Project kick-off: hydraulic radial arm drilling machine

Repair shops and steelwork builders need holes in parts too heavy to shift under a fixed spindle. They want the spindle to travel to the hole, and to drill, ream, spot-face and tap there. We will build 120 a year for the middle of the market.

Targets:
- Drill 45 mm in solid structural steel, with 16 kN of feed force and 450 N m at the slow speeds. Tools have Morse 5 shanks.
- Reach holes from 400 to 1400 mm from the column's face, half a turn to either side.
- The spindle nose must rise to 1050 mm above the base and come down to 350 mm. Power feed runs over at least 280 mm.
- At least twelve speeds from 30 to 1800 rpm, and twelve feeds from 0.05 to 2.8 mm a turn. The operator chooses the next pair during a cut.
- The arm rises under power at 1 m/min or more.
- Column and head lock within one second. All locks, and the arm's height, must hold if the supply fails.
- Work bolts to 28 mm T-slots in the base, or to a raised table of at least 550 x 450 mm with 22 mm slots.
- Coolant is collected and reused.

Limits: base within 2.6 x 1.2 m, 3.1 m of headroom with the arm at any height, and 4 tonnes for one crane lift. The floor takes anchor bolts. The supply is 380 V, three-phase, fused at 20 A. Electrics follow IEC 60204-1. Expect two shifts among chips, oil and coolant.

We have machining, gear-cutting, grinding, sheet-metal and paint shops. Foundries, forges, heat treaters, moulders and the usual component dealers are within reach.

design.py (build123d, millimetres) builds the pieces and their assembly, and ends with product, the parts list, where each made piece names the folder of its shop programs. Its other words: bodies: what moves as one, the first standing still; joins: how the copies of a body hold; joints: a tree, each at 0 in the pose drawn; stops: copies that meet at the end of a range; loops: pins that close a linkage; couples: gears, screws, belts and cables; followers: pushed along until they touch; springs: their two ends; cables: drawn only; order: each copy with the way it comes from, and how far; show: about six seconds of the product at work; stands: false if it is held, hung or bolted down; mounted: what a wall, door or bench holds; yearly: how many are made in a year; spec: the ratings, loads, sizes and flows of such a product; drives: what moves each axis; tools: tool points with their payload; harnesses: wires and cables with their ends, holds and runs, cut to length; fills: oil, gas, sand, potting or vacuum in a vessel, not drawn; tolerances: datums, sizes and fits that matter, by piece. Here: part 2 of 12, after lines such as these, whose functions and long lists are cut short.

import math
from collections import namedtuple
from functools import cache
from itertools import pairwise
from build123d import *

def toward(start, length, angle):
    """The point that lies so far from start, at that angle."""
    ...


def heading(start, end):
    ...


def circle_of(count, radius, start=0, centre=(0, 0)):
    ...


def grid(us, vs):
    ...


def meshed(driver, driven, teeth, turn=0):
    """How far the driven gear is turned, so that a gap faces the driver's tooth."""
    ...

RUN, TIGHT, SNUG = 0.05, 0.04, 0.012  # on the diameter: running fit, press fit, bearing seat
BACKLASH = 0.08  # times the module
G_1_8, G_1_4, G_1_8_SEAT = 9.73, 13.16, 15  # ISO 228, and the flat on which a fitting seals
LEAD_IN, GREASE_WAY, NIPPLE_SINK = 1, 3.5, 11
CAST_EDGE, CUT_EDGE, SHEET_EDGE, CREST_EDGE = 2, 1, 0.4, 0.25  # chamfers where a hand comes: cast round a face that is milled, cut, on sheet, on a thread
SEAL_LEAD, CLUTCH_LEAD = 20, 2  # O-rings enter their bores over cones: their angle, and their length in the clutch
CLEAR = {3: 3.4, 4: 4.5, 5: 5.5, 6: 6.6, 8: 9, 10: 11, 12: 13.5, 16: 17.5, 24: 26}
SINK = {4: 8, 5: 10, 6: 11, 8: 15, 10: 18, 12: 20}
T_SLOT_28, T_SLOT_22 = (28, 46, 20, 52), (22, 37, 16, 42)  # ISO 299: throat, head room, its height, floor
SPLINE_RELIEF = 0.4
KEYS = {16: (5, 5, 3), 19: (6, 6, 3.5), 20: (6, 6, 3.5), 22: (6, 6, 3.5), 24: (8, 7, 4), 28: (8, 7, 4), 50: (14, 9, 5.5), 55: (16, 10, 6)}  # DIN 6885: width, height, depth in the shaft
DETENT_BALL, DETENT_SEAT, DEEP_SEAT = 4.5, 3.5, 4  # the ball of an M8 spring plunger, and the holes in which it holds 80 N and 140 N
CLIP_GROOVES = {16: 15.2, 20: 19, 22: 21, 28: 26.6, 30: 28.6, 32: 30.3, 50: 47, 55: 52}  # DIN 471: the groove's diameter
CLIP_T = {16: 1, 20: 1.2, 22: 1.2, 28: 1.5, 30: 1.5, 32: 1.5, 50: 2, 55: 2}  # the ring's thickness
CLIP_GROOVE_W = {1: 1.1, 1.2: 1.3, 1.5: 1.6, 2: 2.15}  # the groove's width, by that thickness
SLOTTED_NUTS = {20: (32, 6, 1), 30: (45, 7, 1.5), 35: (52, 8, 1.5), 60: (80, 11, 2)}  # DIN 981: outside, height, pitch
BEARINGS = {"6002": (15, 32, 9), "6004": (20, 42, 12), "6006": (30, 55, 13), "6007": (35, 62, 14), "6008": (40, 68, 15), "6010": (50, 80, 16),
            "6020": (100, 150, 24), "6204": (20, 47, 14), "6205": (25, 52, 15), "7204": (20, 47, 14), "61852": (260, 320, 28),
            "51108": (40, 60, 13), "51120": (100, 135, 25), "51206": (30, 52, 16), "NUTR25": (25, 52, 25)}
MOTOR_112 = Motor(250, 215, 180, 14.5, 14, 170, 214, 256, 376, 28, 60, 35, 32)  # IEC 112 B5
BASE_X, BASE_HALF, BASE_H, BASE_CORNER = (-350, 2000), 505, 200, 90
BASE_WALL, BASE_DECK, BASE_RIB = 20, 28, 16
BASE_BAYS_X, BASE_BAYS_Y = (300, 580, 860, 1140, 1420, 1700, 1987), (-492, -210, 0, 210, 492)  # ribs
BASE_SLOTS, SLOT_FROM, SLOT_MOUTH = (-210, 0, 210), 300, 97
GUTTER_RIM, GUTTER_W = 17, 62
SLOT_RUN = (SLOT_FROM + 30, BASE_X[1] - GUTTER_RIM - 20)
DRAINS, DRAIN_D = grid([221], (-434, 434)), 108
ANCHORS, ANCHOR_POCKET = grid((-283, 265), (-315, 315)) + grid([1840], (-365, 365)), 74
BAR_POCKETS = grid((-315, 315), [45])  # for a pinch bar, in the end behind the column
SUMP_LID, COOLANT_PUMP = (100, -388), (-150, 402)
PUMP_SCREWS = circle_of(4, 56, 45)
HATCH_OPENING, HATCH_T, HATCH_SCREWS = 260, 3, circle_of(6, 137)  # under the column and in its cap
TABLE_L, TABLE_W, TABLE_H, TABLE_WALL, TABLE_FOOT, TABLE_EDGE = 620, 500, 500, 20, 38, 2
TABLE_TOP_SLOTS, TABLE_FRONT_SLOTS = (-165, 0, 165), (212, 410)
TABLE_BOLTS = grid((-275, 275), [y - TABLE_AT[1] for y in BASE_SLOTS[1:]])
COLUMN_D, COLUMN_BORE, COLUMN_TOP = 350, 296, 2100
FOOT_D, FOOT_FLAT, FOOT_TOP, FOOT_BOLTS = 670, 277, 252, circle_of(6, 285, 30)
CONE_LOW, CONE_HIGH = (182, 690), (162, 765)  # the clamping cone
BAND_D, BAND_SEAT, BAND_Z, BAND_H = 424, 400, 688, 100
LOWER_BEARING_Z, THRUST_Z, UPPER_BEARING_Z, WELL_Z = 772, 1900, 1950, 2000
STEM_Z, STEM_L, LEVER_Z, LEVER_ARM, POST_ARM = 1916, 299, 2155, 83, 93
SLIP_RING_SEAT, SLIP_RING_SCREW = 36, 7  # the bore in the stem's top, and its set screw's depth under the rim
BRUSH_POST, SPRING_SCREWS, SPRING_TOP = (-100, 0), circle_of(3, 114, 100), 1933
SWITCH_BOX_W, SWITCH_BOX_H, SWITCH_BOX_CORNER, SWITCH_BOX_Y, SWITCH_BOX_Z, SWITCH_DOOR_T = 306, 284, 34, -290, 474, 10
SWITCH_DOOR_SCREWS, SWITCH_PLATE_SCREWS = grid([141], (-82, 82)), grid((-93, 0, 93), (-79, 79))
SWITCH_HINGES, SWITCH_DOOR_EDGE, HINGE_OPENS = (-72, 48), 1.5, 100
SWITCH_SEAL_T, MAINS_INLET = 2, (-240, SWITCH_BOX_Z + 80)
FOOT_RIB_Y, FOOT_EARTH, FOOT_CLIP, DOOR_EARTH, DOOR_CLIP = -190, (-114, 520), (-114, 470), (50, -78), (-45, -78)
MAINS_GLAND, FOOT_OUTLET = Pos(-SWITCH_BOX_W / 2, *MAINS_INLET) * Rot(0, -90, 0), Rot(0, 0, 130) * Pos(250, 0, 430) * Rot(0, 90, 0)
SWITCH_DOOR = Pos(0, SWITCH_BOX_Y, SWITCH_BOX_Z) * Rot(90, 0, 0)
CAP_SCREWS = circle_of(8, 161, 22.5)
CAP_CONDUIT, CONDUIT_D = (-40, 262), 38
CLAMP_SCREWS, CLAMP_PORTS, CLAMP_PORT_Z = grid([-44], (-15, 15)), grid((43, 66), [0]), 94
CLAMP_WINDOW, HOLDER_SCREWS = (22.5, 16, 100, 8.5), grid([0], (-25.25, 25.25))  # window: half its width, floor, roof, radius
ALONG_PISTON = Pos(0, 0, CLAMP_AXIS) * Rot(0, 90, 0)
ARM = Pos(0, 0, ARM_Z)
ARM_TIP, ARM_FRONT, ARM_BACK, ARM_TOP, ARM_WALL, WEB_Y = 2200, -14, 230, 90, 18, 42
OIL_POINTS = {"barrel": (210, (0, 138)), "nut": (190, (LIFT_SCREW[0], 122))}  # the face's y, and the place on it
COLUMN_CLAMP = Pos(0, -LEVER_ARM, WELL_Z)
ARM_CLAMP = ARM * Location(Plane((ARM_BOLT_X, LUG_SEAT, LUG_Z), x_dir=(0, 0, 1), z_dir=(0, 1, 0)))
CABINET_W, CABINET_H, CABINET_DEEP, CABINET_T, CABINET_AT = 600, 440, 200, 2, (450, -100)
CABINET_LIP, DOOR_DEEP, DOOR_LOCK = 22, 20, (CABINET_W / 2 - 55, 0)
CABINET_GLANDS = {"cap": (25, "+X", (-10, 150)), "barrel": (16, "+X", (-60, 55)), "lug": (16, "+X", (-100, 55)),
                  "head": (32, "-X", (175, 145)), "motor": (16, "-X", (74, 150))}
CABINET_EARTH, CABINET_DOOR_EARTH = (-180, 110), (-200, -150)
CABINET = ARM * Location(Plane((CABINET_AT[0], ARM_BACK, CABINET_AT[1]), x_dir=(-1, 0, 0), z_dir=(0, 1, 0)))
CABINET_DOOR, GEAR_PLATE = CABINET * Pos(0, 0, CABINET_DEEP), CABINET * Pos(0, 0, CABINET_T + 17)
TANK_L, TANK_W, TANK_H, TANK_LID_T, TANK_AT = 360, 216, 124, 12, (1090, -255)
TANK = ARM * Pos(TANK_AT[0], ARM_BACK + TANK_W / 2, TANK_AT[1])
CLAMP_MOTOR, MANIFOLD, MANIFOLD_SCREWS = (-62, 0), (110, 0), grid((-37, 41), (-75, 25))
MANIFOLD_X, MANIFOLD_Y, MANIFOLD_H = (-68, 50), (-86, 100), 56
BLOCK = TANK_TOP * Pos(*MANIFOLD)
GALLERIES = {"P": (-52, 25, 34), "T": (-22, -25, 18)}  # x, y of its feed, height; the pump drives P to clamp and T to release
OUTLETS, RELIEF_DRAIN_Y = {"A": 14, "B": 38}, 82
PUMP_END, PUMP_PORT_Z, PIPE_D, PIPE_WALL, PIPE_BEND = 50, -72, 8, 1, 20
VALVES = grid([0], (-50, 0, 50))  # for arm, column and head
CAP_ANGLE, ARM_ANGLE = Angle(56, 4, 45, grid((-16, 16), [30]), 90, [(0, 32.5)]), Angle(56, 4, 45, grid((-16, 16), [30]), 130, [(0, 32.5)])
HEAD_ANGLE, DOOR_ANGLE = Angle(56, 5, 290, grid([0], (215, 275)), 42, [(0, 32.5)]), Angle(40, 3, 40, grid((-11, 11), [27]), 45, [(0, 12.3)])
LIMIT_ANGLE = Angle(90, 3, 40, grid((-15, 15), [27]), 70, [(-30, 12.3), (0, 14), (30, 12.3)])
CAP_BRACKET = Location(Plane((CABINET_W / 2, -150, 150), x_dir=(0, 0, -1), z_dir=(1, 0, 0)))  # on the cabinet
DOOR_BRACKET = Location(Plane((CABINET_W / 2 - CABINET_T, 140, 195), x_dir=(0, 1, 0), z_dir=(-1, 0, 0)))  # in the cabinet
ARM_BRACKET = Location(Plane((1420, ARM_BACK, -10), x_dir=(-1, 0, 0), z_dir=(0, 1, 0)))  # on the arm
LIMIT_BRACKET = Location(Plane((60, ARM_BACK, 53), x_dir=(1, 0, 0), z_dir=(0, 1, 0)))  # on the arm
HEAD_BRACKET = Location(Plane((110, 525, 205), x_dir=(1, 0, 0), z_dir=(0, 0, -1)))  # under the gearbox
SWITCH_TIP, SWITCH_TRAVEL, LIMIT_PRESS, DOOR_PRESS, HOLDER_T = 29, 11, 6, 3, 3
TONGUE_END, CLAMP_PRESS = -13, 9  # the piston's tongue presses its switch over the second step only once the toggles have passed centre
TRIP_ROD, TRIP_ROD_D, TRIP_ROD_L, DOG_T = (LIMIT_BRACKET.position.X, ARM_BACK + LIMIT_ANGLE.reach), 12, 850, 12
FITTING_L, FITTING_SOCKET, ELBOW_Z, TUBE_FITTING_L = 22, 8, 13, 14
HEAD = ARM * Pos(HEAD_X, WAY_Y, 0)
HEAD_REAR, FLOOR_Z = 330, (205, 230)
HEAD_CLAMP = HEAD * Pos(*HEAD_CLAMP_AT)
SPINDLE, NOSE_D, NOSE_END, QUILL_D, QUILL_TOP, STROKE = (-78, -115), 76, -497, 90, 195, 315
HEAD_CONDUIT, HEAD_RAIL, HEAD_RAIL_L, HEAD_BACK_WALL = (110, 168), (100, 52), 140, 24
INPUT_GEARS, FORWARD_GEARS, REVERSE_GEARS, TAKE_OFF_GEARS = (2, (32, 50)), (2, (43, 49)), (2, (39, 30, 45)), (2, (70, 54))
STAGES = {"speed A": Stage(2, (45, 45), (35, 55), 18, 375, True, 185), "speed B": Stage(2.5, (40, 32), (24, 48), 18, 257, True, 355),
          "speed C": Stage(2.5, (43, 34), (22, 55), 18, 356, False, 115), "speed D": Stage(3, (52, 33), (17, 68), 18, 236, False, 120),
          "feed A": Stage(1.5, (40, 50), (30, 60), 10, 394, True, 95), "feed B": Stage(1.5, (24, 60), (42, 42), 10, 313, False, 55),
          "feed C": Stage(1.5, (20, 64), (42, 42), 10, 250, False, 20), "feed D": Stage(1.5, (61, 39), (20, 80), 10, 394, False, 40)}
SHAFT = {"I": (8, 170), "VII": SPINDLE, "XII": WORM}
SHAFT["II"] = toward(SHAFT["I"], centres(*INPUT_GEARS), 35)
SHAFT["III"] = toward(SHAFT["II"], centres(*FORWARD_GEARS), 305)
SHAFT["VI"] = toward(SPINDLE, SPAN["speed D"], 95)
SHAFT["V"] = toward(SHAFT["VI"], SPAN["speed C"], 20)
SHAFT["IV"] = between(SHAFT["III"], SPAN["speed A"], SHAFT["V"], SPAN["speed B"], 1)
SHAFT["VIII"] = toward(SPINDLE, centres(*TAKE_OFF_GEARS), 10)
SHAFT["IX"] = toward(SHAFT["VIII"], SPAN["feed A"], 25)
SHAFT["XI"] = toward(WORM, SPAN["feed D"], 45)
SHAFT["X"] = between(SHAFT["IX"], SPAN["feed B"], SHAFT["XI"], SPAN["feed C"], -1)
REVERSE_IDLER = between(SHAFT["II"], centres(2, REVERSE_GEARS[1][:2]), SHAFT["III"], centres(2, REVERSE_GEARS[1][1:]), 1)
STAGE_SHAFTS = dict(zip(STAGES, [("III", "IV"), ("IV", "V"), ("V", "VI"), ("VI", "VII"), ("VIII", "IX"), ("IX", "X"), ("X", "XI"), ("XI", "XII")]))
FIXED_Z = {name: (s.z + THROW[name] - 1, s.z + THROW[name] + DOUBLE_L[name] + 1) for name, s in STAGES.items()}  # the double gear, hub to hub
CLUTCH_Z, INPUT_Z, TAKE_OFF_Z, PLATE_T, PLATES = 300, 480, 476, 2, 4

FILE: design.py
HEAD_DRAIN, HEAD_FILLER, STAND_PIPE = (-150, 280), (-140, 270), (82, 90, FLOOR_Z[1] - 5, 266)  # bore, outside, foot, top
# The oil stands at the middle of the sight glass, 12 under the stand pipe's rim. A thrower turns with shaft VII, and its skirt hangs over the pipe's neck.
STAND_NECK, THROWER_SKIRT, THROWER_Z = (85, 254.5), (86.5, 256), FIXED_Z["speed D"][0] - CLIP_T[55]  # diameter and lower end of each; the thrower's top
THROWER_HUB_D = 63
HUB_SPANS = {"II": [(CLUTCH_Z - 18, CLUTCH_Z + 18)], "III": [(CLUTCH_Z - 67, CLUTCH_Z - 47), (CLUTCH_Z + 47, CLUTCH_Z + 67)], "VIII": [(TAKE_OFF_Z - 1, TAKE_OFF_Z + 13)],
             **{STAGE_SHAFTS[name][1]: [FIXED_Z[name]] for name in STAGES}}  # what circlips hold on each shaft
HUB_SPANS["VII"] += HUB_SPANS["VIII"]
INPUT_CLIPS = (INPUT_Z - 1 - CLIP_T[20], INPUT_Z + 21)
INPUT_TURN = meshed(SHAFT["I"], SHAFT["II"], INPUT_GEARS[1])
FORWARD_TURN = meshed(SHAFT["II"], SHAFT["III"], FORWARD_GEARS[1])
REVERSE_IDLER_TURN = meshed(SHAFT["II"], REVERSE_IDLER, REVERSE_GEARS[1][:2])
REVERSE_TURN = meshed(REVERSE_IDLER, SHAFT["III"], REVERSE_GEARS[1][1:], REVERSE_IDLER_TURN)
TAKE_OFF_TURN = meshed(SPINDLE, SHAFT["VIII"], TAKE_OFF_GEARS[1])


# ================================================================ features, used inside BuildPart
CUT, KEEP = Mode.SUBTRACT, Mode.INTERSECT
WAYS = {"+X": (1, 0, 0), "-X": (-1, 0, 0), "+Y": (0, 1, 0), "-Y": (0, -1, 0), "+Z": (0, 0, 1), "-Z": (0, 0, -1)}


@cache
def across(axis, at):
    """The sketch plane square to an axis. Its coordinates are y, z for X; x, z for Y; x, y for Z."""
    return {"X": Plane.YZ.offset(at), "Y": Plane.XZ.offset(-at), "Z": Plane.XY.offset(at)}[axis]


def on(way, level, spots=((0, 0),)):
    """Places on a face that looks that way, with z pointing out of it."""
    return [Location(Plane(across(way[1], level).from_local_coords(spot), x_dir=(0, 1, 0) if way[1] == "X" else (1, 0, 0), z_dir=WAYS[way])) for spot in spots]


def within(frame, places):
    return [frame * place for place in places]


def facing(at, way, along):
    return Location(Plane(at, x_dir=WAYS[along], z_dir=WAYS[way]))


def drilled(d, depth, places):
    """A hole down from each of the places."""
    extrude([place * disc(d) for place in places], -depth, mode=CUT)


def moved(spots, by):
    return [(u + by[0], v + by[1]) for u, v in spots]


def outline(corners):
    """A polygon; a corner's third number is its radius."""
    with BuildSketch() as sketch:
        points = [c[:2] for c in corners]
        clockwise = sum((b[0] - a[0]) * (b[1] + a[1]) for a, b in zip(points, points[1:] + points[:1])) > 0
        Polygon(*(points[::-1] if clockwise else points), align=None)
        for radius in sorted({c[2] for c in corners if len(c) > 2 and c[2]}):
            fillet([at for at in sketch.vertices() if any(c[2:] == (radius,) and math.dist(c[:2], (at.X, at.Y)) < 0.001 for c in corners)], radius)
    return sketch.sketch


def rectangle(u0, u1, v0, v1, radius=0):
    return [(u0, v0, radius), (u1, v0, radius), (u1, v1, radius), (u0, v1, radius)]


def octagon(u0, u1, v0, v1, corner, radius=0):
    return [(u, v, radius) for u, v in ((u0 + corner, v0), (u1 - corner, v0), (u1, v0 + corner), (u1, v1 - corner), (u1 - corner, v1), (u0 + corner, v1), (u0, v1 - corner), (u0, v0 + corner))]


def hexagon(flats):
    return circle_of(6, flats / math.sqrt(3))


def both_sides(half, middle=0):
    """An outline from its upper half."""
    return [(c[0], middle + c[1], *c[2:]) for c in half] + [(c[0], middle - c[1], *c[2:]) for c in half[::-1]]


def prism(section, axis, start, end, mode=Mode.ADD, at=((0, 0),)):
    """Extrudes an outline or a sketch along an axis, at each of the places."""
    sketch = outline(section) if isinstance(section, list) else section
    extrude([face for spot in at for face in (across(axis, start) * Pos(*spot) * sketch).faces()], end - start, dir=WAYS["+" + axis], mode=mode)


def block(x0, x1, y0, y1, z0, z1, mode=Mode.ADD, radius=0):
    prism(rectangle(x0, x1, y0, y1, radius), "Z", z0, z1, mode)


@cache
def disc(d):
    with BuildSketch() as sketch:
        Circle(d / 2)
    return sketch.face()


def boss(d, axis, start, end, at=((0, 0),), mode=Mode.ADD):
    prism(disc(d), axis, start, end, mode, at)


def holes(d, axis, start, end, at=((0, 0),)):
    boss(d, axis, start, end, at, CUT)


def hole_chart(*rows):
    """Drills a chart of holes; each row is (diameter, axis, start, end, places)."""
    add([Solid.extrude(across(axis, start) * Pos(*spot) * disc(d), Vector(WAYS["+" + axis]) * (end - start)) for d, axis, start, end, at in rows for spot in at], mode=CUT)


def sunk_holes(thread, axis, far, seat, near, at=((0, 0),)):
    """Clearance holes from far to the head's seat, counterbored from there to near."""
    hole_chart((CLEAR[thread], axis, far, seat, at), (SINK[thread], axis, seat, near, at))


def turned(profile, mode=Mode.ADD, place=Location()):
    """Revolves a closed profile of (r, z) about the place's z."""
    revolve((place * (Plane.XZ * outline(profile))).faces(), Axis.Z.located(place), mode=mode)


def stepped(start, *steps, lead=0.5):
    """The profile of a shaft or bore from (diameter, end) steps, with a lead-in at both ends."""
    corners, z = [], start
    for d, end in steps:
        corners += [(d / 2, z), (d / 2, end)]
        z = end
    if lead:
        first, last = corners[0][0], corners[-1][0]
        corners = [(first - lead, start), (first, start + abs(lead)), *corners[1:-1], (last, z - abs(lead)), (last - lead, z)]
    return [(0, start), *corners, (0, z)]


def bored(start, *steps, place=Location(), lead=0.5):
    turned(stepped(start, *steps, lead=-lead), CUT, place)


def bore_chart(*rows):
    """Cuts a chart of stepped or countersunk bores; each row is (profile, places)."""
    tools = [(Solid.revolve((Plane.XZ * outline(profile)).face(), 360, Axis.Z), places) for profile, places in rows]
    add([place * tool for tool, places in tools for place in places], mode=CUT)


def edges_at(builder, axis, level):
    """The edges that lie in the plane square to an axis at that level."""
    return builder.edges().filter_by(lambda edge: all(abs(getattr(edge @ k, axis) - level) < 0.001 for k in (0, 0.4, 1)))


def break_edges(rows):
    """Chamfers straight edges; each row is (axis, start, end, places)."""
    vee = outline(circle_of(4, CUT_EDGE)).face()
    add([Solid.extrude(across(axis, start) * Pos(*spot) * vee, Vector(WAYS["+" + axis]) * (end - start)) for axis, start, end, at in rows for spot in at], mode=CUT)


def t_slot(size, top=0):
    throat, room, high, floor = size
    half = [(throat / 2, top), (throat / 2, top - floor + high), (room / 2, top - floor + high), (room / 2, top - floor)]
    return half + [(-u, v) for u, v in half[::-1]]


@cache
def teeth_of(module, teeth, shift=0):
    """The section of a 20 degree involute gear, with a tooth on +x."""
    pitch, pressure = module * teeth / 2, math.radians(20)
    base, tip, root = pitch * math.cos(pressure), pitch + module * (1 + shift), pitch - module * (1.25 - shift)
    thick = module * (math.pi / 2 + 2 * shift * math.tan(pressure) - BACKLASH)
    start = max(base, root)
    radii = (start, start + 0.4 * (tip - start), tip)
    half = [math.degrees(thick / (2 * pitch) + math.tan(pressure) - pressure - math.tan(a := math.acos(base / r)) + a) for r in radii]
    spot, edges = lambda r, angle: toward((0, 0), r, angle), []
    foot = root if start - root > 0.05 else start
    for k in range(teeth):
        middle, step = 360 * k / teeth, 360 / teeth
        for side in (-1, 1):
            edges.append(Edge.make_three_point_arc(*(spot(r, middle + side * a) for r, a in zip(radii, half))))
            if foot < start:
                edges.append(Edge.make_line(spot(foot, middle + side * half[0]), spot(start, middle + side * half[0])))
        edges.append(Edge.make_three_point_arc(spot(tip, middle - half[2]), spot(tip, middle), spot(tip, middle + half[2])))
        edges.append(Edge.make_line(spot(foot, middle + half[0]), spot(foot, middle + step - half[0])))
    return Face(Wire(edges))


@cache
def spline_of(size, play=0, turn=0):
    """The section of a straight-sided spline; the play comes off the shaft, whose root stays clear of the hub."""
    root, outside, width = size
    with BuildSketch() as section:
        for k in range(3):
            Rectangle(outside + 2, width - play, rotation=turn + 60 * k)
        Circle((outside - play) / 2, mode=KEEP)
        Circle((root - (SPLINE_RELIEF if play > 0 else play)) / 2)
    return section.sketch


def hub_bore(seat, start, end, turn=0):
    """A splined bore, or a round one with its keyway."""
    if isinstance(seat, tuple):
        prism(spline_of(seat, turn=turn), "Z", start, end, CUT)
    else:
        width, high, deep = KEYS[seat]
        holes(seat, "Z", start, end)
        prism(Rot(0, 0, turn) * outline(rectangle(0, seat / 2 + high - deep + 0.3, -width / 2, width / 2)), "Z", start, end, CUT)


def key_seat(d, middle, length):
    width, _, deep = KEYS[d]
    with BuildSketch() as seat:
        SlotOverall(length, width - SNUG, rotation=90)
    prism(seat.sketch, "X", d / 2 - deep, d / 2 + 1, CUT, [(0, middle)])


def clip_groove(d, z):
    play = (CLIP_GROOVE_W[CLIP_T[d]] - CLIP_T[d]) / 2
    turned(rectangle(CLIP_GROOVES[d] / 2, d / 2 + 1, z - play, z + CLIP_T[d] + play), CUT)


def lead_in(d, size=LEAD_IN):
    """The profile of the countersink at a bore's mouth."""
    return [(0, -size), (d / 2, -size), (d / 2 + size, 0), (0, 0)]


def seal_lead(d, length, place, relief=0):
    """The cone that leads an O-ring into a bore, at the floor of a relief."""
    mouth = d / 2 + length * math.tan(math.radians(SEAL_LEAD))
    turned([(0, -relief - length), (d / 2, -relief - length), *[(mouth, -relief)] * (relief > 0), (mouth, 0), (0, 0)], CUT, place)


def grease_ways(depth, places):
    """Sunk seats for grease nipples, and the drillings behind them."""
    bore_chart((stepped(-depth, (GREASE_WAY, -10), (6, 0), (NIPPLE_SINK, 10), lead=0), places))


def radial(angle, radius, z):
    """A place on a cylinder about z, with its own z pointing outward and x along the cylinder."""
    return Rot(0, 0, angle) * facing((radius, 0, z), "+X", "+Z")


def detent_seats(places, seat=DETENT_SEAT):
    drilled(seat, 1.5, places)


def ball_height(seat):
    return math.sqrt(DETENT_BALL**2 - seat**2) / 2


def seal_groove(d, z, inside=False):
    """For an O-ring of 2 mm cord that seals on that diameter."""
    way = 1 if inside else -1
    turned(rectangle(d / 2 - way, d / 2 + 1.7 * way, z - 1.35, z + 1.35), CUT)


def spool_slots(length, width, places, deep=2):
    """Slots along a valve spool of 30, each at its angle and height."""
    with BuildSketch(Plane.YZ.offset(15 - deep), mode=Mode.PRIVATE) as slot:
        SlotOverall(length, width, rotation=90)
    extrude([Rot(0, 0, angle) * Pos(0, 0, z) * slot.sketch.face() for angle, z in places], 3, mode=CUT)


def one_pitch(count):
    """The slice of a wheel that holds one of its teeth or gaps."""
    return outline([(0, 0), *(toward((0, 0), 200, side * 180 / count) for side in (-1, 1))])


def all_round(pitch, count):
    """A wheel as the circular pattern of one such slice."""
    skin = pitch.faces().sort_by(lambda face: heading((0, 0), tuple(face.center())))[1:-1]
    return Solid(Shell([turn * face for turn in PolarLocations(0, count).local_locations for face in skin])).clean()


@cache
def bevelled_rim(module, teeth, width, bore):
    """The rim of a change gear; its teeth are bevelled at z = 0, where they slide into mesh."""
    radius = module * teeth / 2
    with BuildPart() as tooth:
        prism(teeth_of(module, teeth) & one_pitch(teeth), "Z", 0, width)
        turned([(bore / 2, 0), (radius, 0), (radius + 2 * module, module), (radius + 2 * module, width), (bore / 2, width)], KEEP, Rot(0, 0, 180))
    return all_round(tooth.part, teeth)


def thread_relief(d, pitch, shoulder, way):
    """DIN 76: the groove in which a thread ends, on that side of its shoulder."""
    turned(rectangle(d / 2 - 0.75 * pitch, d / 2, shoulder, shoulder + way * 2 * pitch), CUT)


def ticks(count, radius, z0, z1):
    """Graduations, engraved 0.4 deep along a drum."""
    with BuildSketch() as marks:
        with PolarLocations(radius, count):
            Rectangle(0.8, 1)
    prism(marks.sketch, "Z", z0, z1, CUT)


@cache
def threaded(outside, root, lead, floor, flank, turns, broken=0):
    """A right-hand trapezoidal thread from z = 0, where the groove lies on +x. floor: the groove's width at the root; broken: the chamfer at the crest."""
    slope = math.tan(math.radians(flank))
    half, deep = floor / 2 + (outside - root) / 2 * slope, broken / (1 - slope)
    mouth = [(outside / 2 - deep, half - deep * slope), (outside / 2 + 0.5, half + broken + 0.5)] if broken else [(outside / 2 + 0.5, half + 0.5 * slope)]
    with BuildPart() as groove:
        sweep((Plane.XZ * outline(both_sides([(root / 2, floor / 2), *mouth]))).faces(), Edge.make_helix(lead, lead, outside / 2), is_frenet=True)
    with BuildPart() as turn:
        Cylinder(outside / 2, lead, rotation=(0, 0, 180), align=(Align.CENTER, Align.CENTER, Align.MIN))
        for k in (-1, 0, 1):
            add(Pos(0, 0, k * lead) * groove.part, mode=CUT)
    ends = turn.faces().filter_by(GeomType.PLANE).sort_by(Axis.Z)
    flanks = [face for face in turn.faces() if face not in ends]
    return Solid(Shell([ends[0], Pos(0, 0, (turns - 1) * lead) * ends[-1], *(Pos(0, 0, k * lead) * face for k in range(turns) for face in flanks)]))


# ================================================================ standard parts
HEX_FLATS = {5: 8, 6: 10, 8: 13, 10: 16, 12: 18, 16: 24, 20: 30, 24: 36, 25: 32, 32: 41}


def shank(d, length):
    turned([(0, 0), (d / 2, 0), (d / 2, 0.6 - length), (d / 2 - 0.6, -length), (0, -length)])


def hex_head(d, high):
    flats = HEX_FLATS[d]
    prism(hexagon(flats), "Z", 0, high)
    turned([(0, 0), (flats / 2, 0), (0.6 * flats, 0.08 * flats), (0.6 * flats, high - 0.08 * flats), (flats / 2, high), (0, high)], KEEP)


@cache
def make_cap_screw(d, length):
    head = {4: 7, 5: 8.5, 6: 10, 8: 13, 10: 16, 12: 18}[d] / 2
    with BuildPart() as screw:
        turned([(0, 0), (head, 0), (head, 0.9 * d), (0.9 * head, d), (0, d)])
        prism(hexagon(0.8 * d), "Z", 0.45 * d, d, CUT)
        shank(d, length)
    return screw.part


@cache
def make_pan_screw(d, length):
    head, high = {3: (2.8, 2.4), 4: (4, 3.1), 5: (4.75, 3.7)}[d]
    with BuildPart() as screw:
        turned([(0, 0), (head, 0), (head, 0.45 * high), (0.6 * head, high), (0, high)])
        block(-d / 2, d / 2, -0.4, 0.4, high / 2, high, CUT)
        block(-0.4, 0.4, -d / 2, d / 2, high / 2, high, CUT)
        shank(d, length)
    return screw.part


@cache
def make_hex_bolt(d, length):
    with BuildPart() as bolt:
        hex_head(d, {10: 6.4, 12: 7.5, 16: 10, 20: 12.5, 24: 15}[d])
        shank(d, length)
    return bolt.part


@cache
def make_nut(d, high, insert=0):
    with BuildPart() as nut:
        hex_head(d, high)
        if insert:
            turned([(0, high), (0.7 * d, high), (0.6 * d, high + insert), (0, high + insert)])
        holes(d, "Z", 0, high + insert)
    return nut.part


@cache
def make_set_screw(d, length):
    with BuildPart() as screw:
        shank(d, length)
        prism(hexagon(d / 2), "Z", -d / 2, 0, CUT)
    return screw.part


@cache
def make_grease_nipple():
    with BuildPart() as nipple:
        prism(hexagon(7), "Z", 0, 3)
        turned([(0, 1.5), (1, 1.5), (2.5, 3), (0, 3)], CUT)
        shank(6, 6)
    return nipple.part


@cache
def make_pin(d, length):
    with BuildPart() as pin:
        turned(stepped(0, (d, length), lead=0.3))
    return pin.part


@cache
def make_ring(bore, outside, high):
    with BuildPart() as ring:
        turned(rectangle(bore / 2, outside / 2, 0, high))
    return ring.part


def make_spring(spring):
    return make_ring(spring.outer - 2 * spring.wire, spring.outer, spring.fitted)


@cache
def make_detent(part):
    """A spring plunger, M8 x 16; z = 0 is the face that its ball runs on."""
    with BuildPart() as detent:
        if part == "ball":
            Sphere(DETENT_BALL / 2)
        else:
            turned(stepped(0.1, (8, 16.1)))
            holes(DETENT_BALL + RUN, "Z", 0, 5)
            prism(hexagon(4), "Z", 13, 17, CUT)
    return detent.part


@cache
def make_bearing(number, ring):
    """One ring of a rolling bearing, with a rib for its balls; the inner ring of a thrust bearing is its shaft washer, on z = 0."""
    bore, outside, width = BEARINGS[number]
    race = (bore + 0.32 * (outside - bore)) / 2
    with BuildPart() as bearing:
        if number.startswith("51"):
            turned(rectangle(bore / 2, outside / 2 - 0.5, 0, 0.3 * width) if ring == "inner" else rectangle(bore / 2 + 1, outside / 2, 0.3 * width, width))
        else:
            play, seat = (0, bore / 2) if ring == "inner" else (0.03, outside / 2)
            turned(both_sides([(seat, width / 2), (race + play, width / 2), (race + play, width / 5 + play), (race + 0.05 * (outside - bore) + play, width / 5 + play)], width / 2))
    return bearing.part


@cache
def make_circlip(d):
    with BuildPart() as clip:
        turned(rectangle(CLIP_GROOVES[d] / 2, CLIP_GROOVES[d] / 2 + (2.2 if d <= 22 else 3), 0, CLIP_T[d]))
        block(-d, 0, -1.5, 1.5, 0, CLIP_T[d], CUT)
    return clip.part


@cache
def make_key(width, high, length):
    with BuildPart() as key:
        with BuildSketch(Plane.YZ):
            SlotOverall(length, width, rotation=90)
        extrude(amount=high)
    return key.part


def in_shaft(d):
    """The floor of a key's seat in a shaft along z."""
    return Pos(d / 2 - KEYS[d][2], 0)


@cache
def make_o_ring(bore, cord):
    with BuildPart() as ring:
        Torus((bore + cord) / 2, cord / 2)
    return ring.part


@cache
def make_ball(d, thread=0):
    """A steel ball, or a ball knob tapped from below to its centre."""
    with BuildPart() as ball:
        Sphere(d / 2)
        if thread:
            holes(d, "Z", -d, -0.44 * d)
            holes(thread, "Z", -d, 0)
    return ball.part


@cache
def make_lock_nut(d):
    outside, high, _ = SLOTTED_NUTS[d]
    with BuildPart() as nut:
        turned(stepped(0, (outside, high), lead=1))
        holes(d, "Z", 0, high)
        with PolarLocations(outside / 2, 4):
            Box(5, 6, 2 * high, mode=CUT)
    return nut.part


@cache
def make_sight_glass():
    with BuildPart() as glass:
        turned([(0, -12), (16.5, -12), (16.5, 0), (23, 0), (23, 4), (20, 7), (16, 7), (15, 4), (0, 5)])
        holes(4, "Z", 3, 6, circle_of(6, 10))  # the reflector's openings
    return glass.part


@cache
def make_conduit_gland():
    """The conduit is screwed into its socket."""
    with BuildPart() as gland:
        turned(stepped(-12, (32, 6), (CONDUIT_D + 6, 30), lead=1))
        prism(hexagon(46), "Z", 0, 6)
        bored(-12, (26, 6), (CONDUIT_D, 30), lead=0)
    return gland.part


@cache
def make_gland(d):
    """Drawn tightened on its cable."""
    with BuildPart() as gland:
        turned(stepped(-10 - 2 * (d > 25), (d, 5), (d + 6, 24), lead=1))
        prism(hexagon(d + 8), "Z", 0, 5)
        holes({16: 9, 25: 13, 32: 19}[d], "Z", -12, 24)
    return gland.part


def motor_gland(m, box_turn=0):
    return Rot(0, 0, box_turn) * facing((m.cowl / 2 + 25, m.cowl / 4 + 20, 0.62 * m.cowl_from), "+Y", "+Z")


@cache
def make_motor_case(m, box_turn=0):
    """A finned flange motor that stands on z = 0, with its fan cowl and terminal box."""
    body, cowl, box_z = m.body / 2, m.cowl / 2, 0.62 * m.cowl_from
    with BuildPart() as case:
        turned([(0, -3.5), (m.spigot / 2, -3.5), (m.spigot / 2, 0), (m.flange / 2, 0), (m.flange / 2, m.thick), (body - 8, m.thick), (body, 50), (body, m.cowl_from),
                (cowl, m.cowl_from), (cowl, m.length - 0.36 * cowl, 14), (0.68 * cowl, m.length, 14), (0, m.length)])
        side = Plane(Rot(0, 0, box_turn) * Plane.YZ.location)
        for start, deep, size, radius in ((body - 12, cowl - body + 20, 0.7 * cowl, 6), (cowl + 4, 42, cowl, 12), (cowl + 46, 6, cowl + 12, 14), (cowl + 52, 10, cowl - 6, 16)):
            extrude((side.offset(start) * outline(rectangle(-size / 2, size / 2, box_z - size / 2, box_z + size / 2, radius))).faces(), deep)
        turned(stepped(-21, (26, -14), (22, 0), lead=1), place=motor_gland(m, box_turn))
        for angle in (30, 150, 210, 330):  # the cowl's screws
            turned([(0, -2), (4.5, -2), (4.5, 3, 1.5), (0, 3)], place=radial(angle, cowl, m.cowl_from + 12))
        if m is MOTOR_112:  # rating plate and lifting eye
            prism(Rot(0, 0, -45) * outline(rectangle(body - 5, cowl - 1, -30, 30)), "Z", 115, 195)
            block(-8, 8, -cowl + 2, -body + 2, 150, m.cowl_from)
            with Locations((0, -cowl - 6, 172)):
                Torus(13, 4.5)
        holes(m.hole, "Z", 0, m.thick, circle_of(4, m.circle / 2, 45))
        bored(-4, (m.shaft + 2 + RUN, 60 - RUN), (m.shaft + 16 + RUN, 80 + RUN), lead=0)
        with BuildSketch(Plane.XY.offset(58)):
            with PolarLocations((body + cowl) / 2 - 3, 36):
                Rectangle(cowl - body, 4)
        extrude(amount=m.cowl_from - 58)
        with BuildSketch(Plane.XY.offset(m.length)):  # air inlet
            with Locations([spot for spot in grid(range(-60, 61, 15), range(-60, 61, 15)) if math.hypot(*spot) < 0.54 * cowl]):
                Rectangle(10, 10)
        extrude(amount=-4, mode=CUT)
    return case.part


@cache
def make_motor_shaft(m):
    with BuildPart() as shaft:
        turned(stepped(-m.shaft_length, (m.shaft, 0), (m.shaft + 2, 60), (m.shaft + 16, 80)))
        key_seat(m.shaft, -m.key_at, m.key)
    return shaft.part


@cache
def make_hinge(leaf):
    """A lift-off side hinge with its pin on y. Its leaves lie on x = 0, one behind the pin, the other beside it."""
    with BuildPart() as hinge:
        if leaf == "fixed":
            block(-4, 0, -25, -0.05, -22, 0)
            boss(12, "Y", -25, -0.05, [(-6.5, 0)])
            boss(6 - RUN, "Y", -1, 20, [(-6.5, 0)])
            block(-12.5, -6.5, -25, -0.05, 0, 5.5)  # the open door's stop
            holes(CLEAR[4], "X", -4, 0, grid((-19, -7), [-15]))
        else:
            block(-4, 0, 0, 50, 0.5, 10)
            boss(12, "Y", 0, 25, [(-6.5, 0)])
            holes(6, "Y", 0, 21, [(-6.5, 0)])
            holes(CLEAR[4], "X", -4, 0, grid((32, 44), [5]))
    return hinge.part


def hinge_screws(heights, leaf):
    return [(h + v, -15) for h in heights for v in (-19, -7)] if leaf == "fixed" else [(h + v, 5) for h in heights for v in (32, 44)]


# ================================================================ fittings, clips and limit switches
# Each clip: its bore and its screw's place; x runs along the line.
ARM_CLIPS = {"arm 1": (16, facing((1130, 90, ARM_TOP), "+Z", "+X")), "arm 2": (16, facing((800, 90, ARM_TOP), "+Z", "+X")), "arm 3": (16, facing((490, 150, ARM_TOP), "+Z", "+X")),
             "cap 1": (16, facing((1130, 130, ARM_TOP), "+Z", "+X")), "cap 2": (16, facing((800, 130, ARM_TOP), "+Z", "+X")), "cap 3": (16, facing((490, 195, ARM_TOP), "+Z", "+X")),
             "barrel": (8, facing((10, ARM_BACK, -90), "+Y", "+X")), "head": (16, facing((1000, 180, ARM_TOP), "+Z", "+X")),
             "coolant": (14, facing((600, ARM_BACK, -345), "+Y", "+X"))}
MOTOR_CLIP, CABINET_CLIP = facing((150, HEAD_REAR, 400), "+Y", "+Z"), facing((CABINET_W / 2, 80, 150), "+X", "+Y")
FLOOR_CLIPS = [facing((x, y, FLOOR_Z[1]), "+Z", along) for x, y, along in ((33, -190, "+Y"), (92, -95, "+Y"), (-62, 117, "-X"))]
OIL_CLIPS = {"back wall": (14, facing((166, -HEAD_BACK_WALL, 88), "-Y", "-Z")), "side": (14, facing((182, 128, FLOOR_Z[1]), "+Z", "-Y")),
             "rear": (8, facing((70, 285, FLOOR_Z[1]), "+Z", "+X")), "front": (8, facing((30, -285, FLOOR_Z[1]), "+Z", "-X")),
             "feed 1": (8, facing((58, -201, FLOOR_Z[1]), "+Z", "-X")), "feed 2": (8, facing((118, -232, FLOOR_Z[1]), "+Z", "+X"))}
FOOT_CLIPS = [facing((FOOT_CLIP[0], FOOT_RIB_Y, FOOT_CLIP[1]), "-Y", "-Z"), SWITCH_DOOR * facing((*DOOR_CLIP, 0), "-Z", "-X")]
EARTH_SCREWS = [facing((FOOT_EARTH[0], FOOT_RIB_Y, FOOT_EARTH[1]), "-Y", "+X"), SWITCH_DOOR * facing((*DOOR_EARTH, 0), "-Z", "-X")]
EARTH_STUDS = [CABINET * facing((CABINET_W / 2, *CABINET_EARTH), "-X", "+Y"), CABINET_DOOR * facing((*CABINET_DOOR_EARTH, DOOR_DEEP), "-Z", "+Y")]
LUG_T = 2  # the cable lugs under an earth screw or nut
CLAMPS = {"arm": ARM_CLAMP, "column": COLUMN_CLAMP, "head": HEAD_CLAMP}  # in the order of their copies
ON_HOLDER = ALONG_PISTON * Pos(0, 0, -30 - HOLDER_T)

# Each limit switch: the body that carries it, its place, and how far it is pressed as drawn.
LIMIT_SWITCHES = {"arm clamp switch": ("arm", ARM_CLAMP * ON_HOLDER * Rot(0, 0, 180), CLAMP_PRESS),
                  "column clamp switch": ("column", COLUMN_CLAMP * ON_HOLDER * Rot(0, 0, 180), CLAMP_PRESS),
                  "head clamp switch": ("head", HEAD_CLAMP * ON_HOLDER * Rot(0, 0, -90), CLAMP_PRESS),
                  "upper limit": ("arm", ARM * LIMIT_BRACKET * facing((LIMIT_ANGLE.holes[2][0], LIMIT_ANGLE.thick, LIMIT_ANGLE.reach), "-Y", "-Z"), 0),
                  "lower limit": ("arm", ARM * LIMIT_BRACKET * facing((LIMIT_ANGLE.holes[0][0], 0, LIMIT_ANGLE.reach), "+Y", "-Z"), 0),
                  "door interlock": ("arm", CABINET * DOOR_BRACKET * facing((0, DOOR_ANGLE.thick, DOOR_ANGLE.reach), "-Y", "-X"), DOOR_PRESS)}
SWITCH_LEAD = facing((20, 0, -26), "+X", "+Z")
CONDUIT_HOLDERS = [(CABINET * CAP_BRACKET, CAP_ANGLE), (ARM * ARM_BRACKET, ARM_ANGLE), (HEAD * HEAD_BRACKET, HEAD_ANGLE)]
CONDUIT_ENDS = [place * on("-Y", 0, [(0, angle.reach)])[0] for place, angle in CONDUIT_HOLDERS]
PUMP_UNIONS = within(TANK * Pos(*CLAMP_MOTOR, TANK_H), on("+X", PUMP_END, [(y, PUMP_PORT_Z) for _, y, _ in GALLERIES.values()]))
FEED_UNIONS = within(BLOCK, on("-Z", 0, [gallery[:2] for gallery in GALLERIES.values()]))
HOSE_UNIONS = within(BLOCK, on("+X", MANIFOLD_X[1], grid([y for _, y in VALVES], OUTLETS.values())))
COLUMN_UNIONS = within(COLUMN_CLAMP, on("+Z", CLAMP_PORT_Z, CLAMP_PORTS))
CLAMP_ELBOWS = [clamp * Pos(*port, CLAMP_PORT_Z) * Rot(0, 0, turn) for clamp, turn in ((ARM_CLAMP, 90), (HEAD_CLAMP, -90)) for port in CLAMP_PORTS]
OIL_ELBOWS = [ARM * facing((x, y, z), "+Y", "-X") for y, (x, z) in OIL_POINTS.values()]
OILER_OUTLETS = grid((-23, 23), [36])
HEAD_TERMINALS = HEAD * on("-Y", -HEAD_BACK_WALL, [HEAD_RAIL])[0]


def cabinet_gland(name):
    _, way, at = CABINET_GLANDS[name]
    return on(way, WAYS[way][0] * CABINET_W / 2, [at])[0]


def behind(place, wall):
    """The place for a nut on the far side of a wall."""
    return place * Pos(0, 0, -wall) * Rot(180, 0, 0)


def angle_screws(place, angle, level=None):
    return within(place, on("+Z", angle.thick if level is None else level, angle.screws))


@cache
def make_union():
    with BuildPart() as union:
        turned(stepped(-7, (G_1_8, 0), (12, FITTING_L)))
        prism(hexagon(14), "Z", 0, 6)
        prism(hexagon(14), "Z", 10, FITTING_L - 1)
        bored(-7, (5, FITTING_L - FITTING_SOCKET), (PIPE_D, FITTING_L), lead=0)
    return union.part


@cache
def make_tube_fitting():
    with BuildPart() as fitting:
        turned(stepped(-7, (G_1_8, 0), (12, TUBE_FITTING_L - 2), (10, TUBE_FITTING_L)))
        bored(-7, (4, 1), (6, TUBE_FITTING_L), lead=0)
        prism(hexagon(4), "Z", -3, 1, CUT)
    return fitting.part


@cache
def make_elbow(tube):
    """A banjo elbow with its outlet on +x."""
    outlet = Pos(0, 0, ELBOW_Z) * Rot(0, 90, 0)
    with BuildPart() as elbow:
        turned(stepped(-7, (G_1_8, 0), (15, 21)))
        prism(hexagon(14), "Z", 21, 25)
        turned(stepped(0, (tube + 1, 11), (tube + 4, FITTING_L)), place=outlet)
        holes(5, "Z", -7, ELBOW_Z + 3)
        bored(0, (tube / 2, FITTING_L), place=outlet, lead=0)
    return elbow.part


@cache
def make_screw_plug(d, breather=0):
    with BuildPart() as plug:
        turned(stepped(-7, (d, 0), (round(d) + 5, 3 + breather)))
        if breather:
            turned(stepped(8, (28, 4 + breather), lead=2))
            holes(6, "Z", -7, breather)
        else:
            prism(hexagon(5), "Z", -2, 3, CUT)
    return plug.part


def clip_eye(bore):
    return facing((0, bore / 2 + 7, bore / 2 + 1.5), "+X", "+Y")


@cache
def make_clip(bore):
    with BuildPart() as clip:
        block(-6, 6, -6, bore / 2 + 7, 0, 1.4)
        turned(rectangle(bore / 2, bore / 2 + 1.4, -6, 6), place=clip_eye(bore))
        holes(6.2, "Z", 0, 1.4)
    return clip.part


@cache
def make_limit_switch(part):
    """z = 0 is the shoulder under its M12x1 neck."""
    with BuildPart() as switch:
        if part == "body":
            block(-14, 14, -9, 9, -36, 0, radius=2)
            boss(12, "Z", 0, 12)
            turned(stepped(-7, (11, 0)), place=SWITCH_LEAD)
            holes(7, "Z", -22, 12)
        else:
            turned([(0, -10), (3.5 - RUN / 2, -10), (3.5 - RUN / 2, SWITCH_TIP, 2), (0, SWITCH_TIP)])
    return switch.part


@cache
def make_switch_holder():
    with BuildPart() as holder:
        block(-12, 12, -29.5, 29.5, 0, HOLDER_T, radius=3)
        holes(12.3, "Z", 0, HOLDER_T)
        holes(CLEAR[4], "Z", 0, HOLDER_T, HOLDER_SCREWS)
    return holder.part


def make_angle(angle):
    """A bent bracket: the foot lies on z = 0, and the leg's outer face on y = 0."""
    t, leg = angle.thick, angle.reach + max(d for _, d in angle.holes) // 2 + 10
    with BuildPart() as bracket:
        prism([(0, 0, 2 * t), (angle.foot, 0), (angle.foot, t), (t, t, t), (t, leg), (0, leg)], "X", -angle.width / 2, angle.width / 2)
        fillet(bracket.edges().filter_by(Axis.Z).group_by(Axis.Y)[-1] + bracket.edges().filter_by(Axis.Y).group_by(Axis.Z)[-1], 4)
        holes(CLEAR[6], "Z", 0, t, angle.screws)
        for x, d in angle.holes:
            holes(d, "Y", 0, t, [(x, angle.reach)])
    return bracket.part


def make_trip_rod():
    """Hangs from the cap by its M10 end, and carries the dogs that end the lift."""
    with BuildPart() as rod:
        turned([(0, -TRIP_ROD_L), (TRIP_ROD_D / 2, -TRIP_ROD_L), (TRIP_ROD_D / 2, 0), (5, 0), (5, 15), (4, 16), (0, 16)])
        thread_relief(10, 1.5, 0, 1)
    return rod.part


@cache
def make_trip_dog():
    with BuildPart() as dog:
        block(-14, 40, -11, 11, 0, DOG_T, radius=3)
        holes(TRIP_ROD_D + 0.1, "Z", 0, DOG_T)
        holes(6, "X", -14, 0, [(0, DOG_T / 2)])
    return dog.part


# ================================================================ base and table
def base_plan(inset, radius=0):
    return octagon(BASE_X[0] + inset, BASE_X[1] - inset, inset - BASE_HALF, BASE_HALF - inset, BASE_CORNER - 0.6 * inset, radius)


def base_bays(rib, rim):
    with BuildSketch() as bays:
        add([outline(rectangle(x0 + rib / 2, x1 - rib / 2, y0 + rib / 2, y1 - rib / 2, 20)) for x0, x1 in pairwise(BASE_BAYS_X) for y0, y1 in pairwise(BASE_BAYS_Y)])
        add(outline(base_plan(rim)), mode=KEEP)
        with Locations(ANCHORS):
            Circle(ANCHOR_POCKET / 2 + rib, mode=CUT)
    return bays.sketch


def base_casting():
    deck, gutter_floor = BASE_H - BASE_DECK, BASE_H - T_SLOT_28[3]
    with BuildSketch() as under_deck:  # the bays rise between the beams that carry slots and gutter
        add(base_bays(BASE_RIB + 6, GUTTER_RIM + GUTTER_W + 18))
        with Locations(grid([1000], BASE_SLOTS)):
            Rectangle(2000, 90, mode=CUT)
    with BuildSketch() as sump:
        add(outline(base_plan(BASE_WALL, 20)))
        add(outline(rectangle(BASE_X[0], BASE_BAYS_X[0] - BASE_RIB, -BASE_HALF, BASE_HALF)), mode=KEEP)
        with Locations(ANCHORS):
            Circle(55, mode=CUT)
        with PolarLocations(285, 6, 30):  # a pier under each foot bolt
            SlotOverall(170, 60, rotation=90, mode=CUT)
    with BuildSketch() as gutter:
        add(outline(base_plan(GUTTER_RIM, 12)))
        add(outline(base_plan(GUTTER_RIM + GUTTER_W, 12)), mode=CUT)
        add(outline(rectangle(DRAINS[0][0], BASE_X[1], -BASE_HALF, BASE_HALF)), mode=KEEP)
        with Locations(DRAINS):
            Circle(DRAIN_D / 2 + 1)
    with BuildPart() as base:
        extrude(outline(base_plan(-3.5, 10)), BASE_H, taper=1)
        prism(gutter.sketch, "Z", gutter_floor, BASE_H, CUT)
        prism(rectangle(SLOT_FROM, SLOT_FROM + SLOT_MOUTH, -29, 29, 14), "Z", gutter_floor, BASE_H, CUT, grid([0], BASE_SLOTS))
        holes(ANCHOR_POCKET, "Z", BASE_H - 60, BASE_H, ANCHORS)
        chamfer(edges_at(base, "Z", 0) + edges_at(base, "Z", BASE_H), CAST_EDGE)
        prism(sump.sketch, "Z", 16, gutter_floor - 12, CUT)
        prism(rectangle(-50, 50, -32, 32, 8), "X", BASE_X[0] + 10, BASE_X[0] + 60, at=BAR_POCKETS)
        prism(rectangle(-35, 35, -15, 15, 6), "X", BASE_X[0] - 10, BASE_X[0] + 25, CUT, BAR_POCKETS)
        hole_chart(
            (HATCH_OPENING, "Z", 100, BASE_H, [(0, 0)]),  # core opening under the column
            (60, "Z", 100, BASE_H, DRAINS),
            (92, "Z", 100, BASE_H, [SUMP_LID, COOLANT_PUMP]),
        )
        prism(base_bays(BASE_RIB, BASE_WALL), "Z", 0, gutter_floor - 18, CUT)
        prism(under_deck.sketch, "Z", gutter_floor - 18, deck, CUT)
    return base.part


def base_edges():
    """The lips of the slots."""
    return [("X", *SLOT_RUN, [(y + side * T_SLOT_28[0] / 2, BASE_H) for y in BASE_SLOTS for side in (-1, 1)])]


def make_base():
    with BuildPart() as base:
        add(base_casting())
        prism(t_slot(T_SLOT_28, BASE_H), "X", *SLOT_RUN, CUT, grid(BASE_SLOTS, [0]))
        hole_chart(
            (30, "Z", 0, BASE_H, ANCHORS),  # they also take the lifting eyes
            (6, "Z", BASE_H - 16, BASE_H, moved(PUMP_SCREWS, COOLANT_PUMP)),
            (5, "Z", BASE_H - 12, BASE_H, HATCH_SCREWS),
            (24, "Z", BASE_H - 48, BASE_H, FOOT_BOLTS),
        )
        break_edges(base_edges())
    return base.part


def make_sump_lid():
    with BuildPart() as lid:
        turned(stepped(-8, (89, 0), (108, 3), lead=1))
    return lid.part


@cache
def make_strainer():
    with BuildPart() as strainer:
        boss(DRAIN_D, "Z", 0, 2)
        holes(6, "Z", 0, 2, [(0, 0), *circle_of(6, 12), *circle_of(12, 24)])
    return strainer.part


def make_coolant_pump():
    with BuildPart() as pump:
        turned([(0, -160), (43, -160), (43, -125), (22, -115), (22, -10), (44.5, -10), (44.5, 0), (66, 0), (66, 8), (40, 8), (40, 30), (48, 34), (48, 125, 10), (30, 140, 6), (0, 140)])
        block(-72, -40, -26, 26, 62, 116, radius=5)
        boss(20, "X", 30, 62, [(0, 21)])
        boss(13, "X", 62, 85, [(0, 21)])
        boss(18, "Y", -40, -26, [(-58, 89)])
        holes(8, "X", 12, 85, [(0, 21)])
        holes(12, "Z", -160, 27, [(12, 0)])
        holes(CLEAR[6], "Z", 0, 8, PUMP_SCREWS)
    return pump.part


def table_casting():
    x, y = TABLE_L / 2, TABLE_W / 2
    with BuildPart() as table:
        block(-x, x, -y, y, 0, TABLE_H)
        for side in (-1, 1):  # the ends stand back, over the bolting feet
            prism(rectangle(60 - y, y + 30, TABLE_FOOT, TABLE_H - 60, 7), "X", side * (x - 70), side * x, CUT)
        prism(rectangle(y - 50, y + 30, TABLE_FOOT, TABLE_H - 60, 7), "X", -x, x, CUT)
        block(70 + TABLE_WALL - x, x - 70 - TABLE_WALL, 60 - y, y - 50 - TABLE_WALL, 0, TABLE_H - 60, CUT, 16)
        for z0, z1 in ((30, 170), (254, 368)):  # cored between the slots
            prism(rectangle(-205, 205, z0, z1, 16), "Y", 26 - y, 61 - y, CUT)
        prism(rectangle(-205, 205, -42, 42, 16), "Z", TABLE_H - 61, TABLE_H - 28, CUT, grid([0], (-82.5, 82.5)))
        prism(rectangle(-130, 120, 110, 370, 40), "X", -x, x, CUT)
        prism(rectangle(-70, 70, 110, 370, 30), "Y", 0, y, CUT, grid((-100, 100), [0]))
    return table.part


def table_slots():
    front = [(-TABLE_W / 2 - deep, wide) for wide, deep in t_slot(T_SLOT_22)]
    return [moved(t_slot(T_SLOT_22, TABLE_H), (y, 0)) for y in TABLE_TOP_SLOTS] + [moved(front, (0, z)) for z in TABLE_FRONT_SLOTS]


def table_edges():
    """The cut edges of the slots, and the ends of top, front and sole."""
    x, y, lips = TABLE_L / 2, TABLE_W / 2, (-T_SLOT_22[0] / 2, T_SLOT_22[0] / 2)
    return [("X", -x, x, [(slot + lip, TABLE_H) for slot in TABLE_TOP_SLOTS for lip in lips] + [(-y, slot + lip) for slot in TABLE_FRONT_SLOTS for lip in lips]),
            ("Y", -y, y, grid((-x, x), (0, TABLE_H))), ("Z", 0, TABLE_H, grid((-x, x), [-y]))]


def make_table():
    with BuildPart() as table:
        add(table_casting())
        prism(octagon(-TABLE_W / 2, TABLE_W / 2, 0, TABLE_H, TABLE_EDGE), "X", -TABLE_L / 2, TABLE_L / 2, KEEP)
        for slot in table_slots():
            prism(slot, "X", -TABLE_L / 2, TABLE_L / 2, CUT)
        holes(CLEAR[24], "Z", 0, TABLE_FOOT, TABLE_BOLTS)
        break_edges(table_edges())
    return table.part


@cache
def make_t_nut(throat, thread):
    """DIN 508; z = 0 is the face that bears under the slot's lips."""
    wide, head = {28: (44, 18), 22: (35, 14)}[throat]
    with BuildPart() as nut:
        block(-wide / 2, wide / 2, -wide / 2, wide / 2, -head, 0)
        block(-wide / 2, wide / 2, 0.2 - throat / 2, throat / 2 - 0.2, 0, head)
        holes(thread, "Z", -head, head)
    return nut.part


# ================================================================ column
def switch_box_outline(inset=0):
    return octagon(inset - SWITCH_BOX_W / 2, SWITCH_BOX_W / 2 - inset, inset - SWITCH_BOX_H / 2, SWITCH_BOX_H / 2 - inset, SWITCH_BOX_CORNER - 0.6 * inset, 4)


INNER_COLUMN_SEATS = [(CONE_LOW[0], 682), CONE_LOW, CONE_HIGH, (138, CONE_HIGH[1]), (138, LOWER_BEARING_Z), (130 + SNUG, LOWER_BEARING_Z), (130 + SNUG, 802), (128, 806), (128, 1884),
                      (122, 1890), (66, 1890), (66, THRUST_Z), (50 + SNUG / 2, THRUST_Z), (50 + SNUG / 2, 1975), (49, 1976)]
INNER_COLUMN_NECK = [(20, 1860), (20, STEM_Z), (31, STEM_Z), (31, STEM_Z + 5), (30, STEM_Z + 5), (30, 1976)]  # M60x2; it also takes the lifting eye
OUTER_COLUMN_SKIN = [(BAND_SEAT / 2 + TIGHT, CONE_LOW[1]), (BAND_SEAT / 2 + TIGHT, 763), (BAND_SEAT / 2 - 2, 765), (COLUMN_D / 2 - RUN, 772), (COLUMN_D / 2 - RUN, COLUMN_TOP - 3),
                     (COLUMN_D / 2 - 2, COLUMN_TOP)]
OUTER_COLUMN_WELL = [(COLUMN_BORE / 2, COLUMN_TOP), (COLUMN_BORE / 2, WELL_Z), (54, WELL_Z), (54, 1978), (68, 1978), (68, 1975), (75 + SNUG, 1975), (75 + SNUG, 1947), (77, 1945),
                     (104, 1945), (104, SPRING_TOP), (COLUMN_BORE / 2, SPRING_TOP), (COLUMN_BORE / 2, 807), (152, 801), (160 + RUN / 2, 801), (160 + RUN / 2, LOWER_BEARING_Z), (CONE_HIGH[0], 770),
                     CONE_HIGH, CONE_LOW]  # it slides on both outer rings as it is clamped


def inner_column_casting():
    box, sill, face = [(0, SWITCH_BOX_Z)], SWITCH_BOX_Z - SWITCH_BOX_H / 2, SWITCH_BOX_Y + SWITCH_SEAL_T
    with BuildPart() as column:
        turned([(0, BASE_H), (FOOT_D / 2, BASE_H), (FOOT_D / 2 - 1, FOOT_TOP, 4), (258, FOOT_TOP, 5), (224, 682, 16), *INNER_COLUMN_SEATS, (0, 1976)])
        block(FOOT_FLAT, FOOT_D, -FOOT_D, FOOT_D, BASE_H, FOOT_TOP + 1, CUT)
        prism(switch_box_outline(), "Y", face, -120, at=box)
        fillet(column.edges(Select.NEW), 3.5)
        turned(stepped(-20, (36, 0), lead=2), place=FOOT_OUTLET)
        turned([(0, BASE_H), (234, BASE_H), (197, 642, 20), (150, 655, 15), (136, 730, 15), (102, 742, 15), (102, 1850, 30), (20, 1860), (20, 1976), (0, 1976)], CUT)
        prism(switch_box_outline(24), "Y", face, -100, CUT, box)
        prism(rectangle(-36, 36, sill + 10, sill + 42, 8), "Y", face, -240)
        prism(rectangle(-24, 24, sill - 10, sill + 30, 5), "Y", face, -260, CUT)  # the front foot bolt rises into this recess
        prism(rectangle(-135, -104, FOOT_CLIP[1] - 14, FOOT_EARTH[1] + 14, 5), "Y", FOOT_RIB_Y, FOOT_RIB_Y + 20)
    return column.part


def make_inner_column():
    with BuildPart() as column:
        add(inner_column_casting())
        turned([(0, 1860), *INNER_COLUMN_NECK, (0, 1976)], CUT)
        bored(-45, (12, -16), (16, 0), place=FOOT_OUTLET, lead=0)
        hole_chart(
            (5, "Y", SWITCH_BOX_Y, SWITCH_BOX_Y + 16, moved(SWITCH_DOOR_SCREWS, (0, SWITCH_BOX_Z))),
            (5, "Y", FOOT_RIB_Y, FOOT_RIB_Y + 14, [FOOT_EARTH, FOOT_CLIP]),
            (4, "X", -SWITCH_BOX_W / 2, 10 - SWITCH_BOX_W / 2, [(SWITCH_BOX_Y - deep, SWITCH_BOX_Z + v) for v, deep in hinge_screws(SWITCH_HINGES, "fixed")]),
            (25, "X", -SWITCH_BOX_W / 2, -120, [MAINS_INLET]),
            (CLEAR[24], "Z", BASE_H, FOOT_TOP, FOOT_BOLTS),
        )
    return column.part


def make_outer_column():
    with BuildPart() as column:
        turned(OUTER_COLUMN_SKIN + OUTER_COLUMN_WELL)
        holes(10, "Z", COLUMN_TOP - 22, COLUMN_TOP, CAP_SCREWS)
        holes(10, "Z", WELL_Z - 20, WELL_Z, moved(CLAMP_SCREWS, (0, -LEVER_ARM)) + [BRUSH_POST])
        holes(16, "Z", WELL_Z - 36, WELL_Z, [(0, POST_ARM)])
        holes(10, "Z", SPRING_TOP, WELL_Z, SPRING_SCREWS)
        holes(SINK[10], "Z", SPRING_TOP + 25, WELL_Z, SPRING_SCREWS)
    return column.part


def make_oil_band():
    """Shrunk on the outer column's foot; its trough catches the oil that runs down."""
    with BuildPart() as band:
        turned([(BAND_SEAT / 2 + 1, 0), (BAND_D / 2, 0, 2), (BAND_D / 2, BAND_H, 2), (BAND_D / 2 - 5, BAND_H), (BAND_D / 2 - 5, 75), (BAND_SEAT / 2, 75), (BAND_SEAT / 2, 1)])
    return band.part


def make_plate_spring():
    """About 19 kN/mm."""
    # Drawn flat; three screws are then turned 1.1 down on its rim, until the released column stands 0.2 off its cone
    with BuildPart() as spring:
        boss(240, "Z", 0, 8)
        holes(101, "Z", 0, 8)
        turned(rectangle(67.55, 73, -4, 0))
    return spring.part


def make_clamp_stem():  # M60x2 at both ends; the cable rises through it
    with BuildPart() as stem:
        turned(stepped(0, (60, STEM_L), lead=1.5))
        thread_relief(60, 2, 62, 1)
        thread_relief(60, 2, 254, -1)
        bored(0, (34, STEM_L - 18), (SLIP_RING_SEAT, STEM_L), lead=0)
        bore_chart((lead_in(SLIP_RING_SEAT), on("+Z", STEM_L)))
        holes(6, "X", 0, 30, [(0, STEM_L - SLIP_RING_SCREW)])
    return stem.part
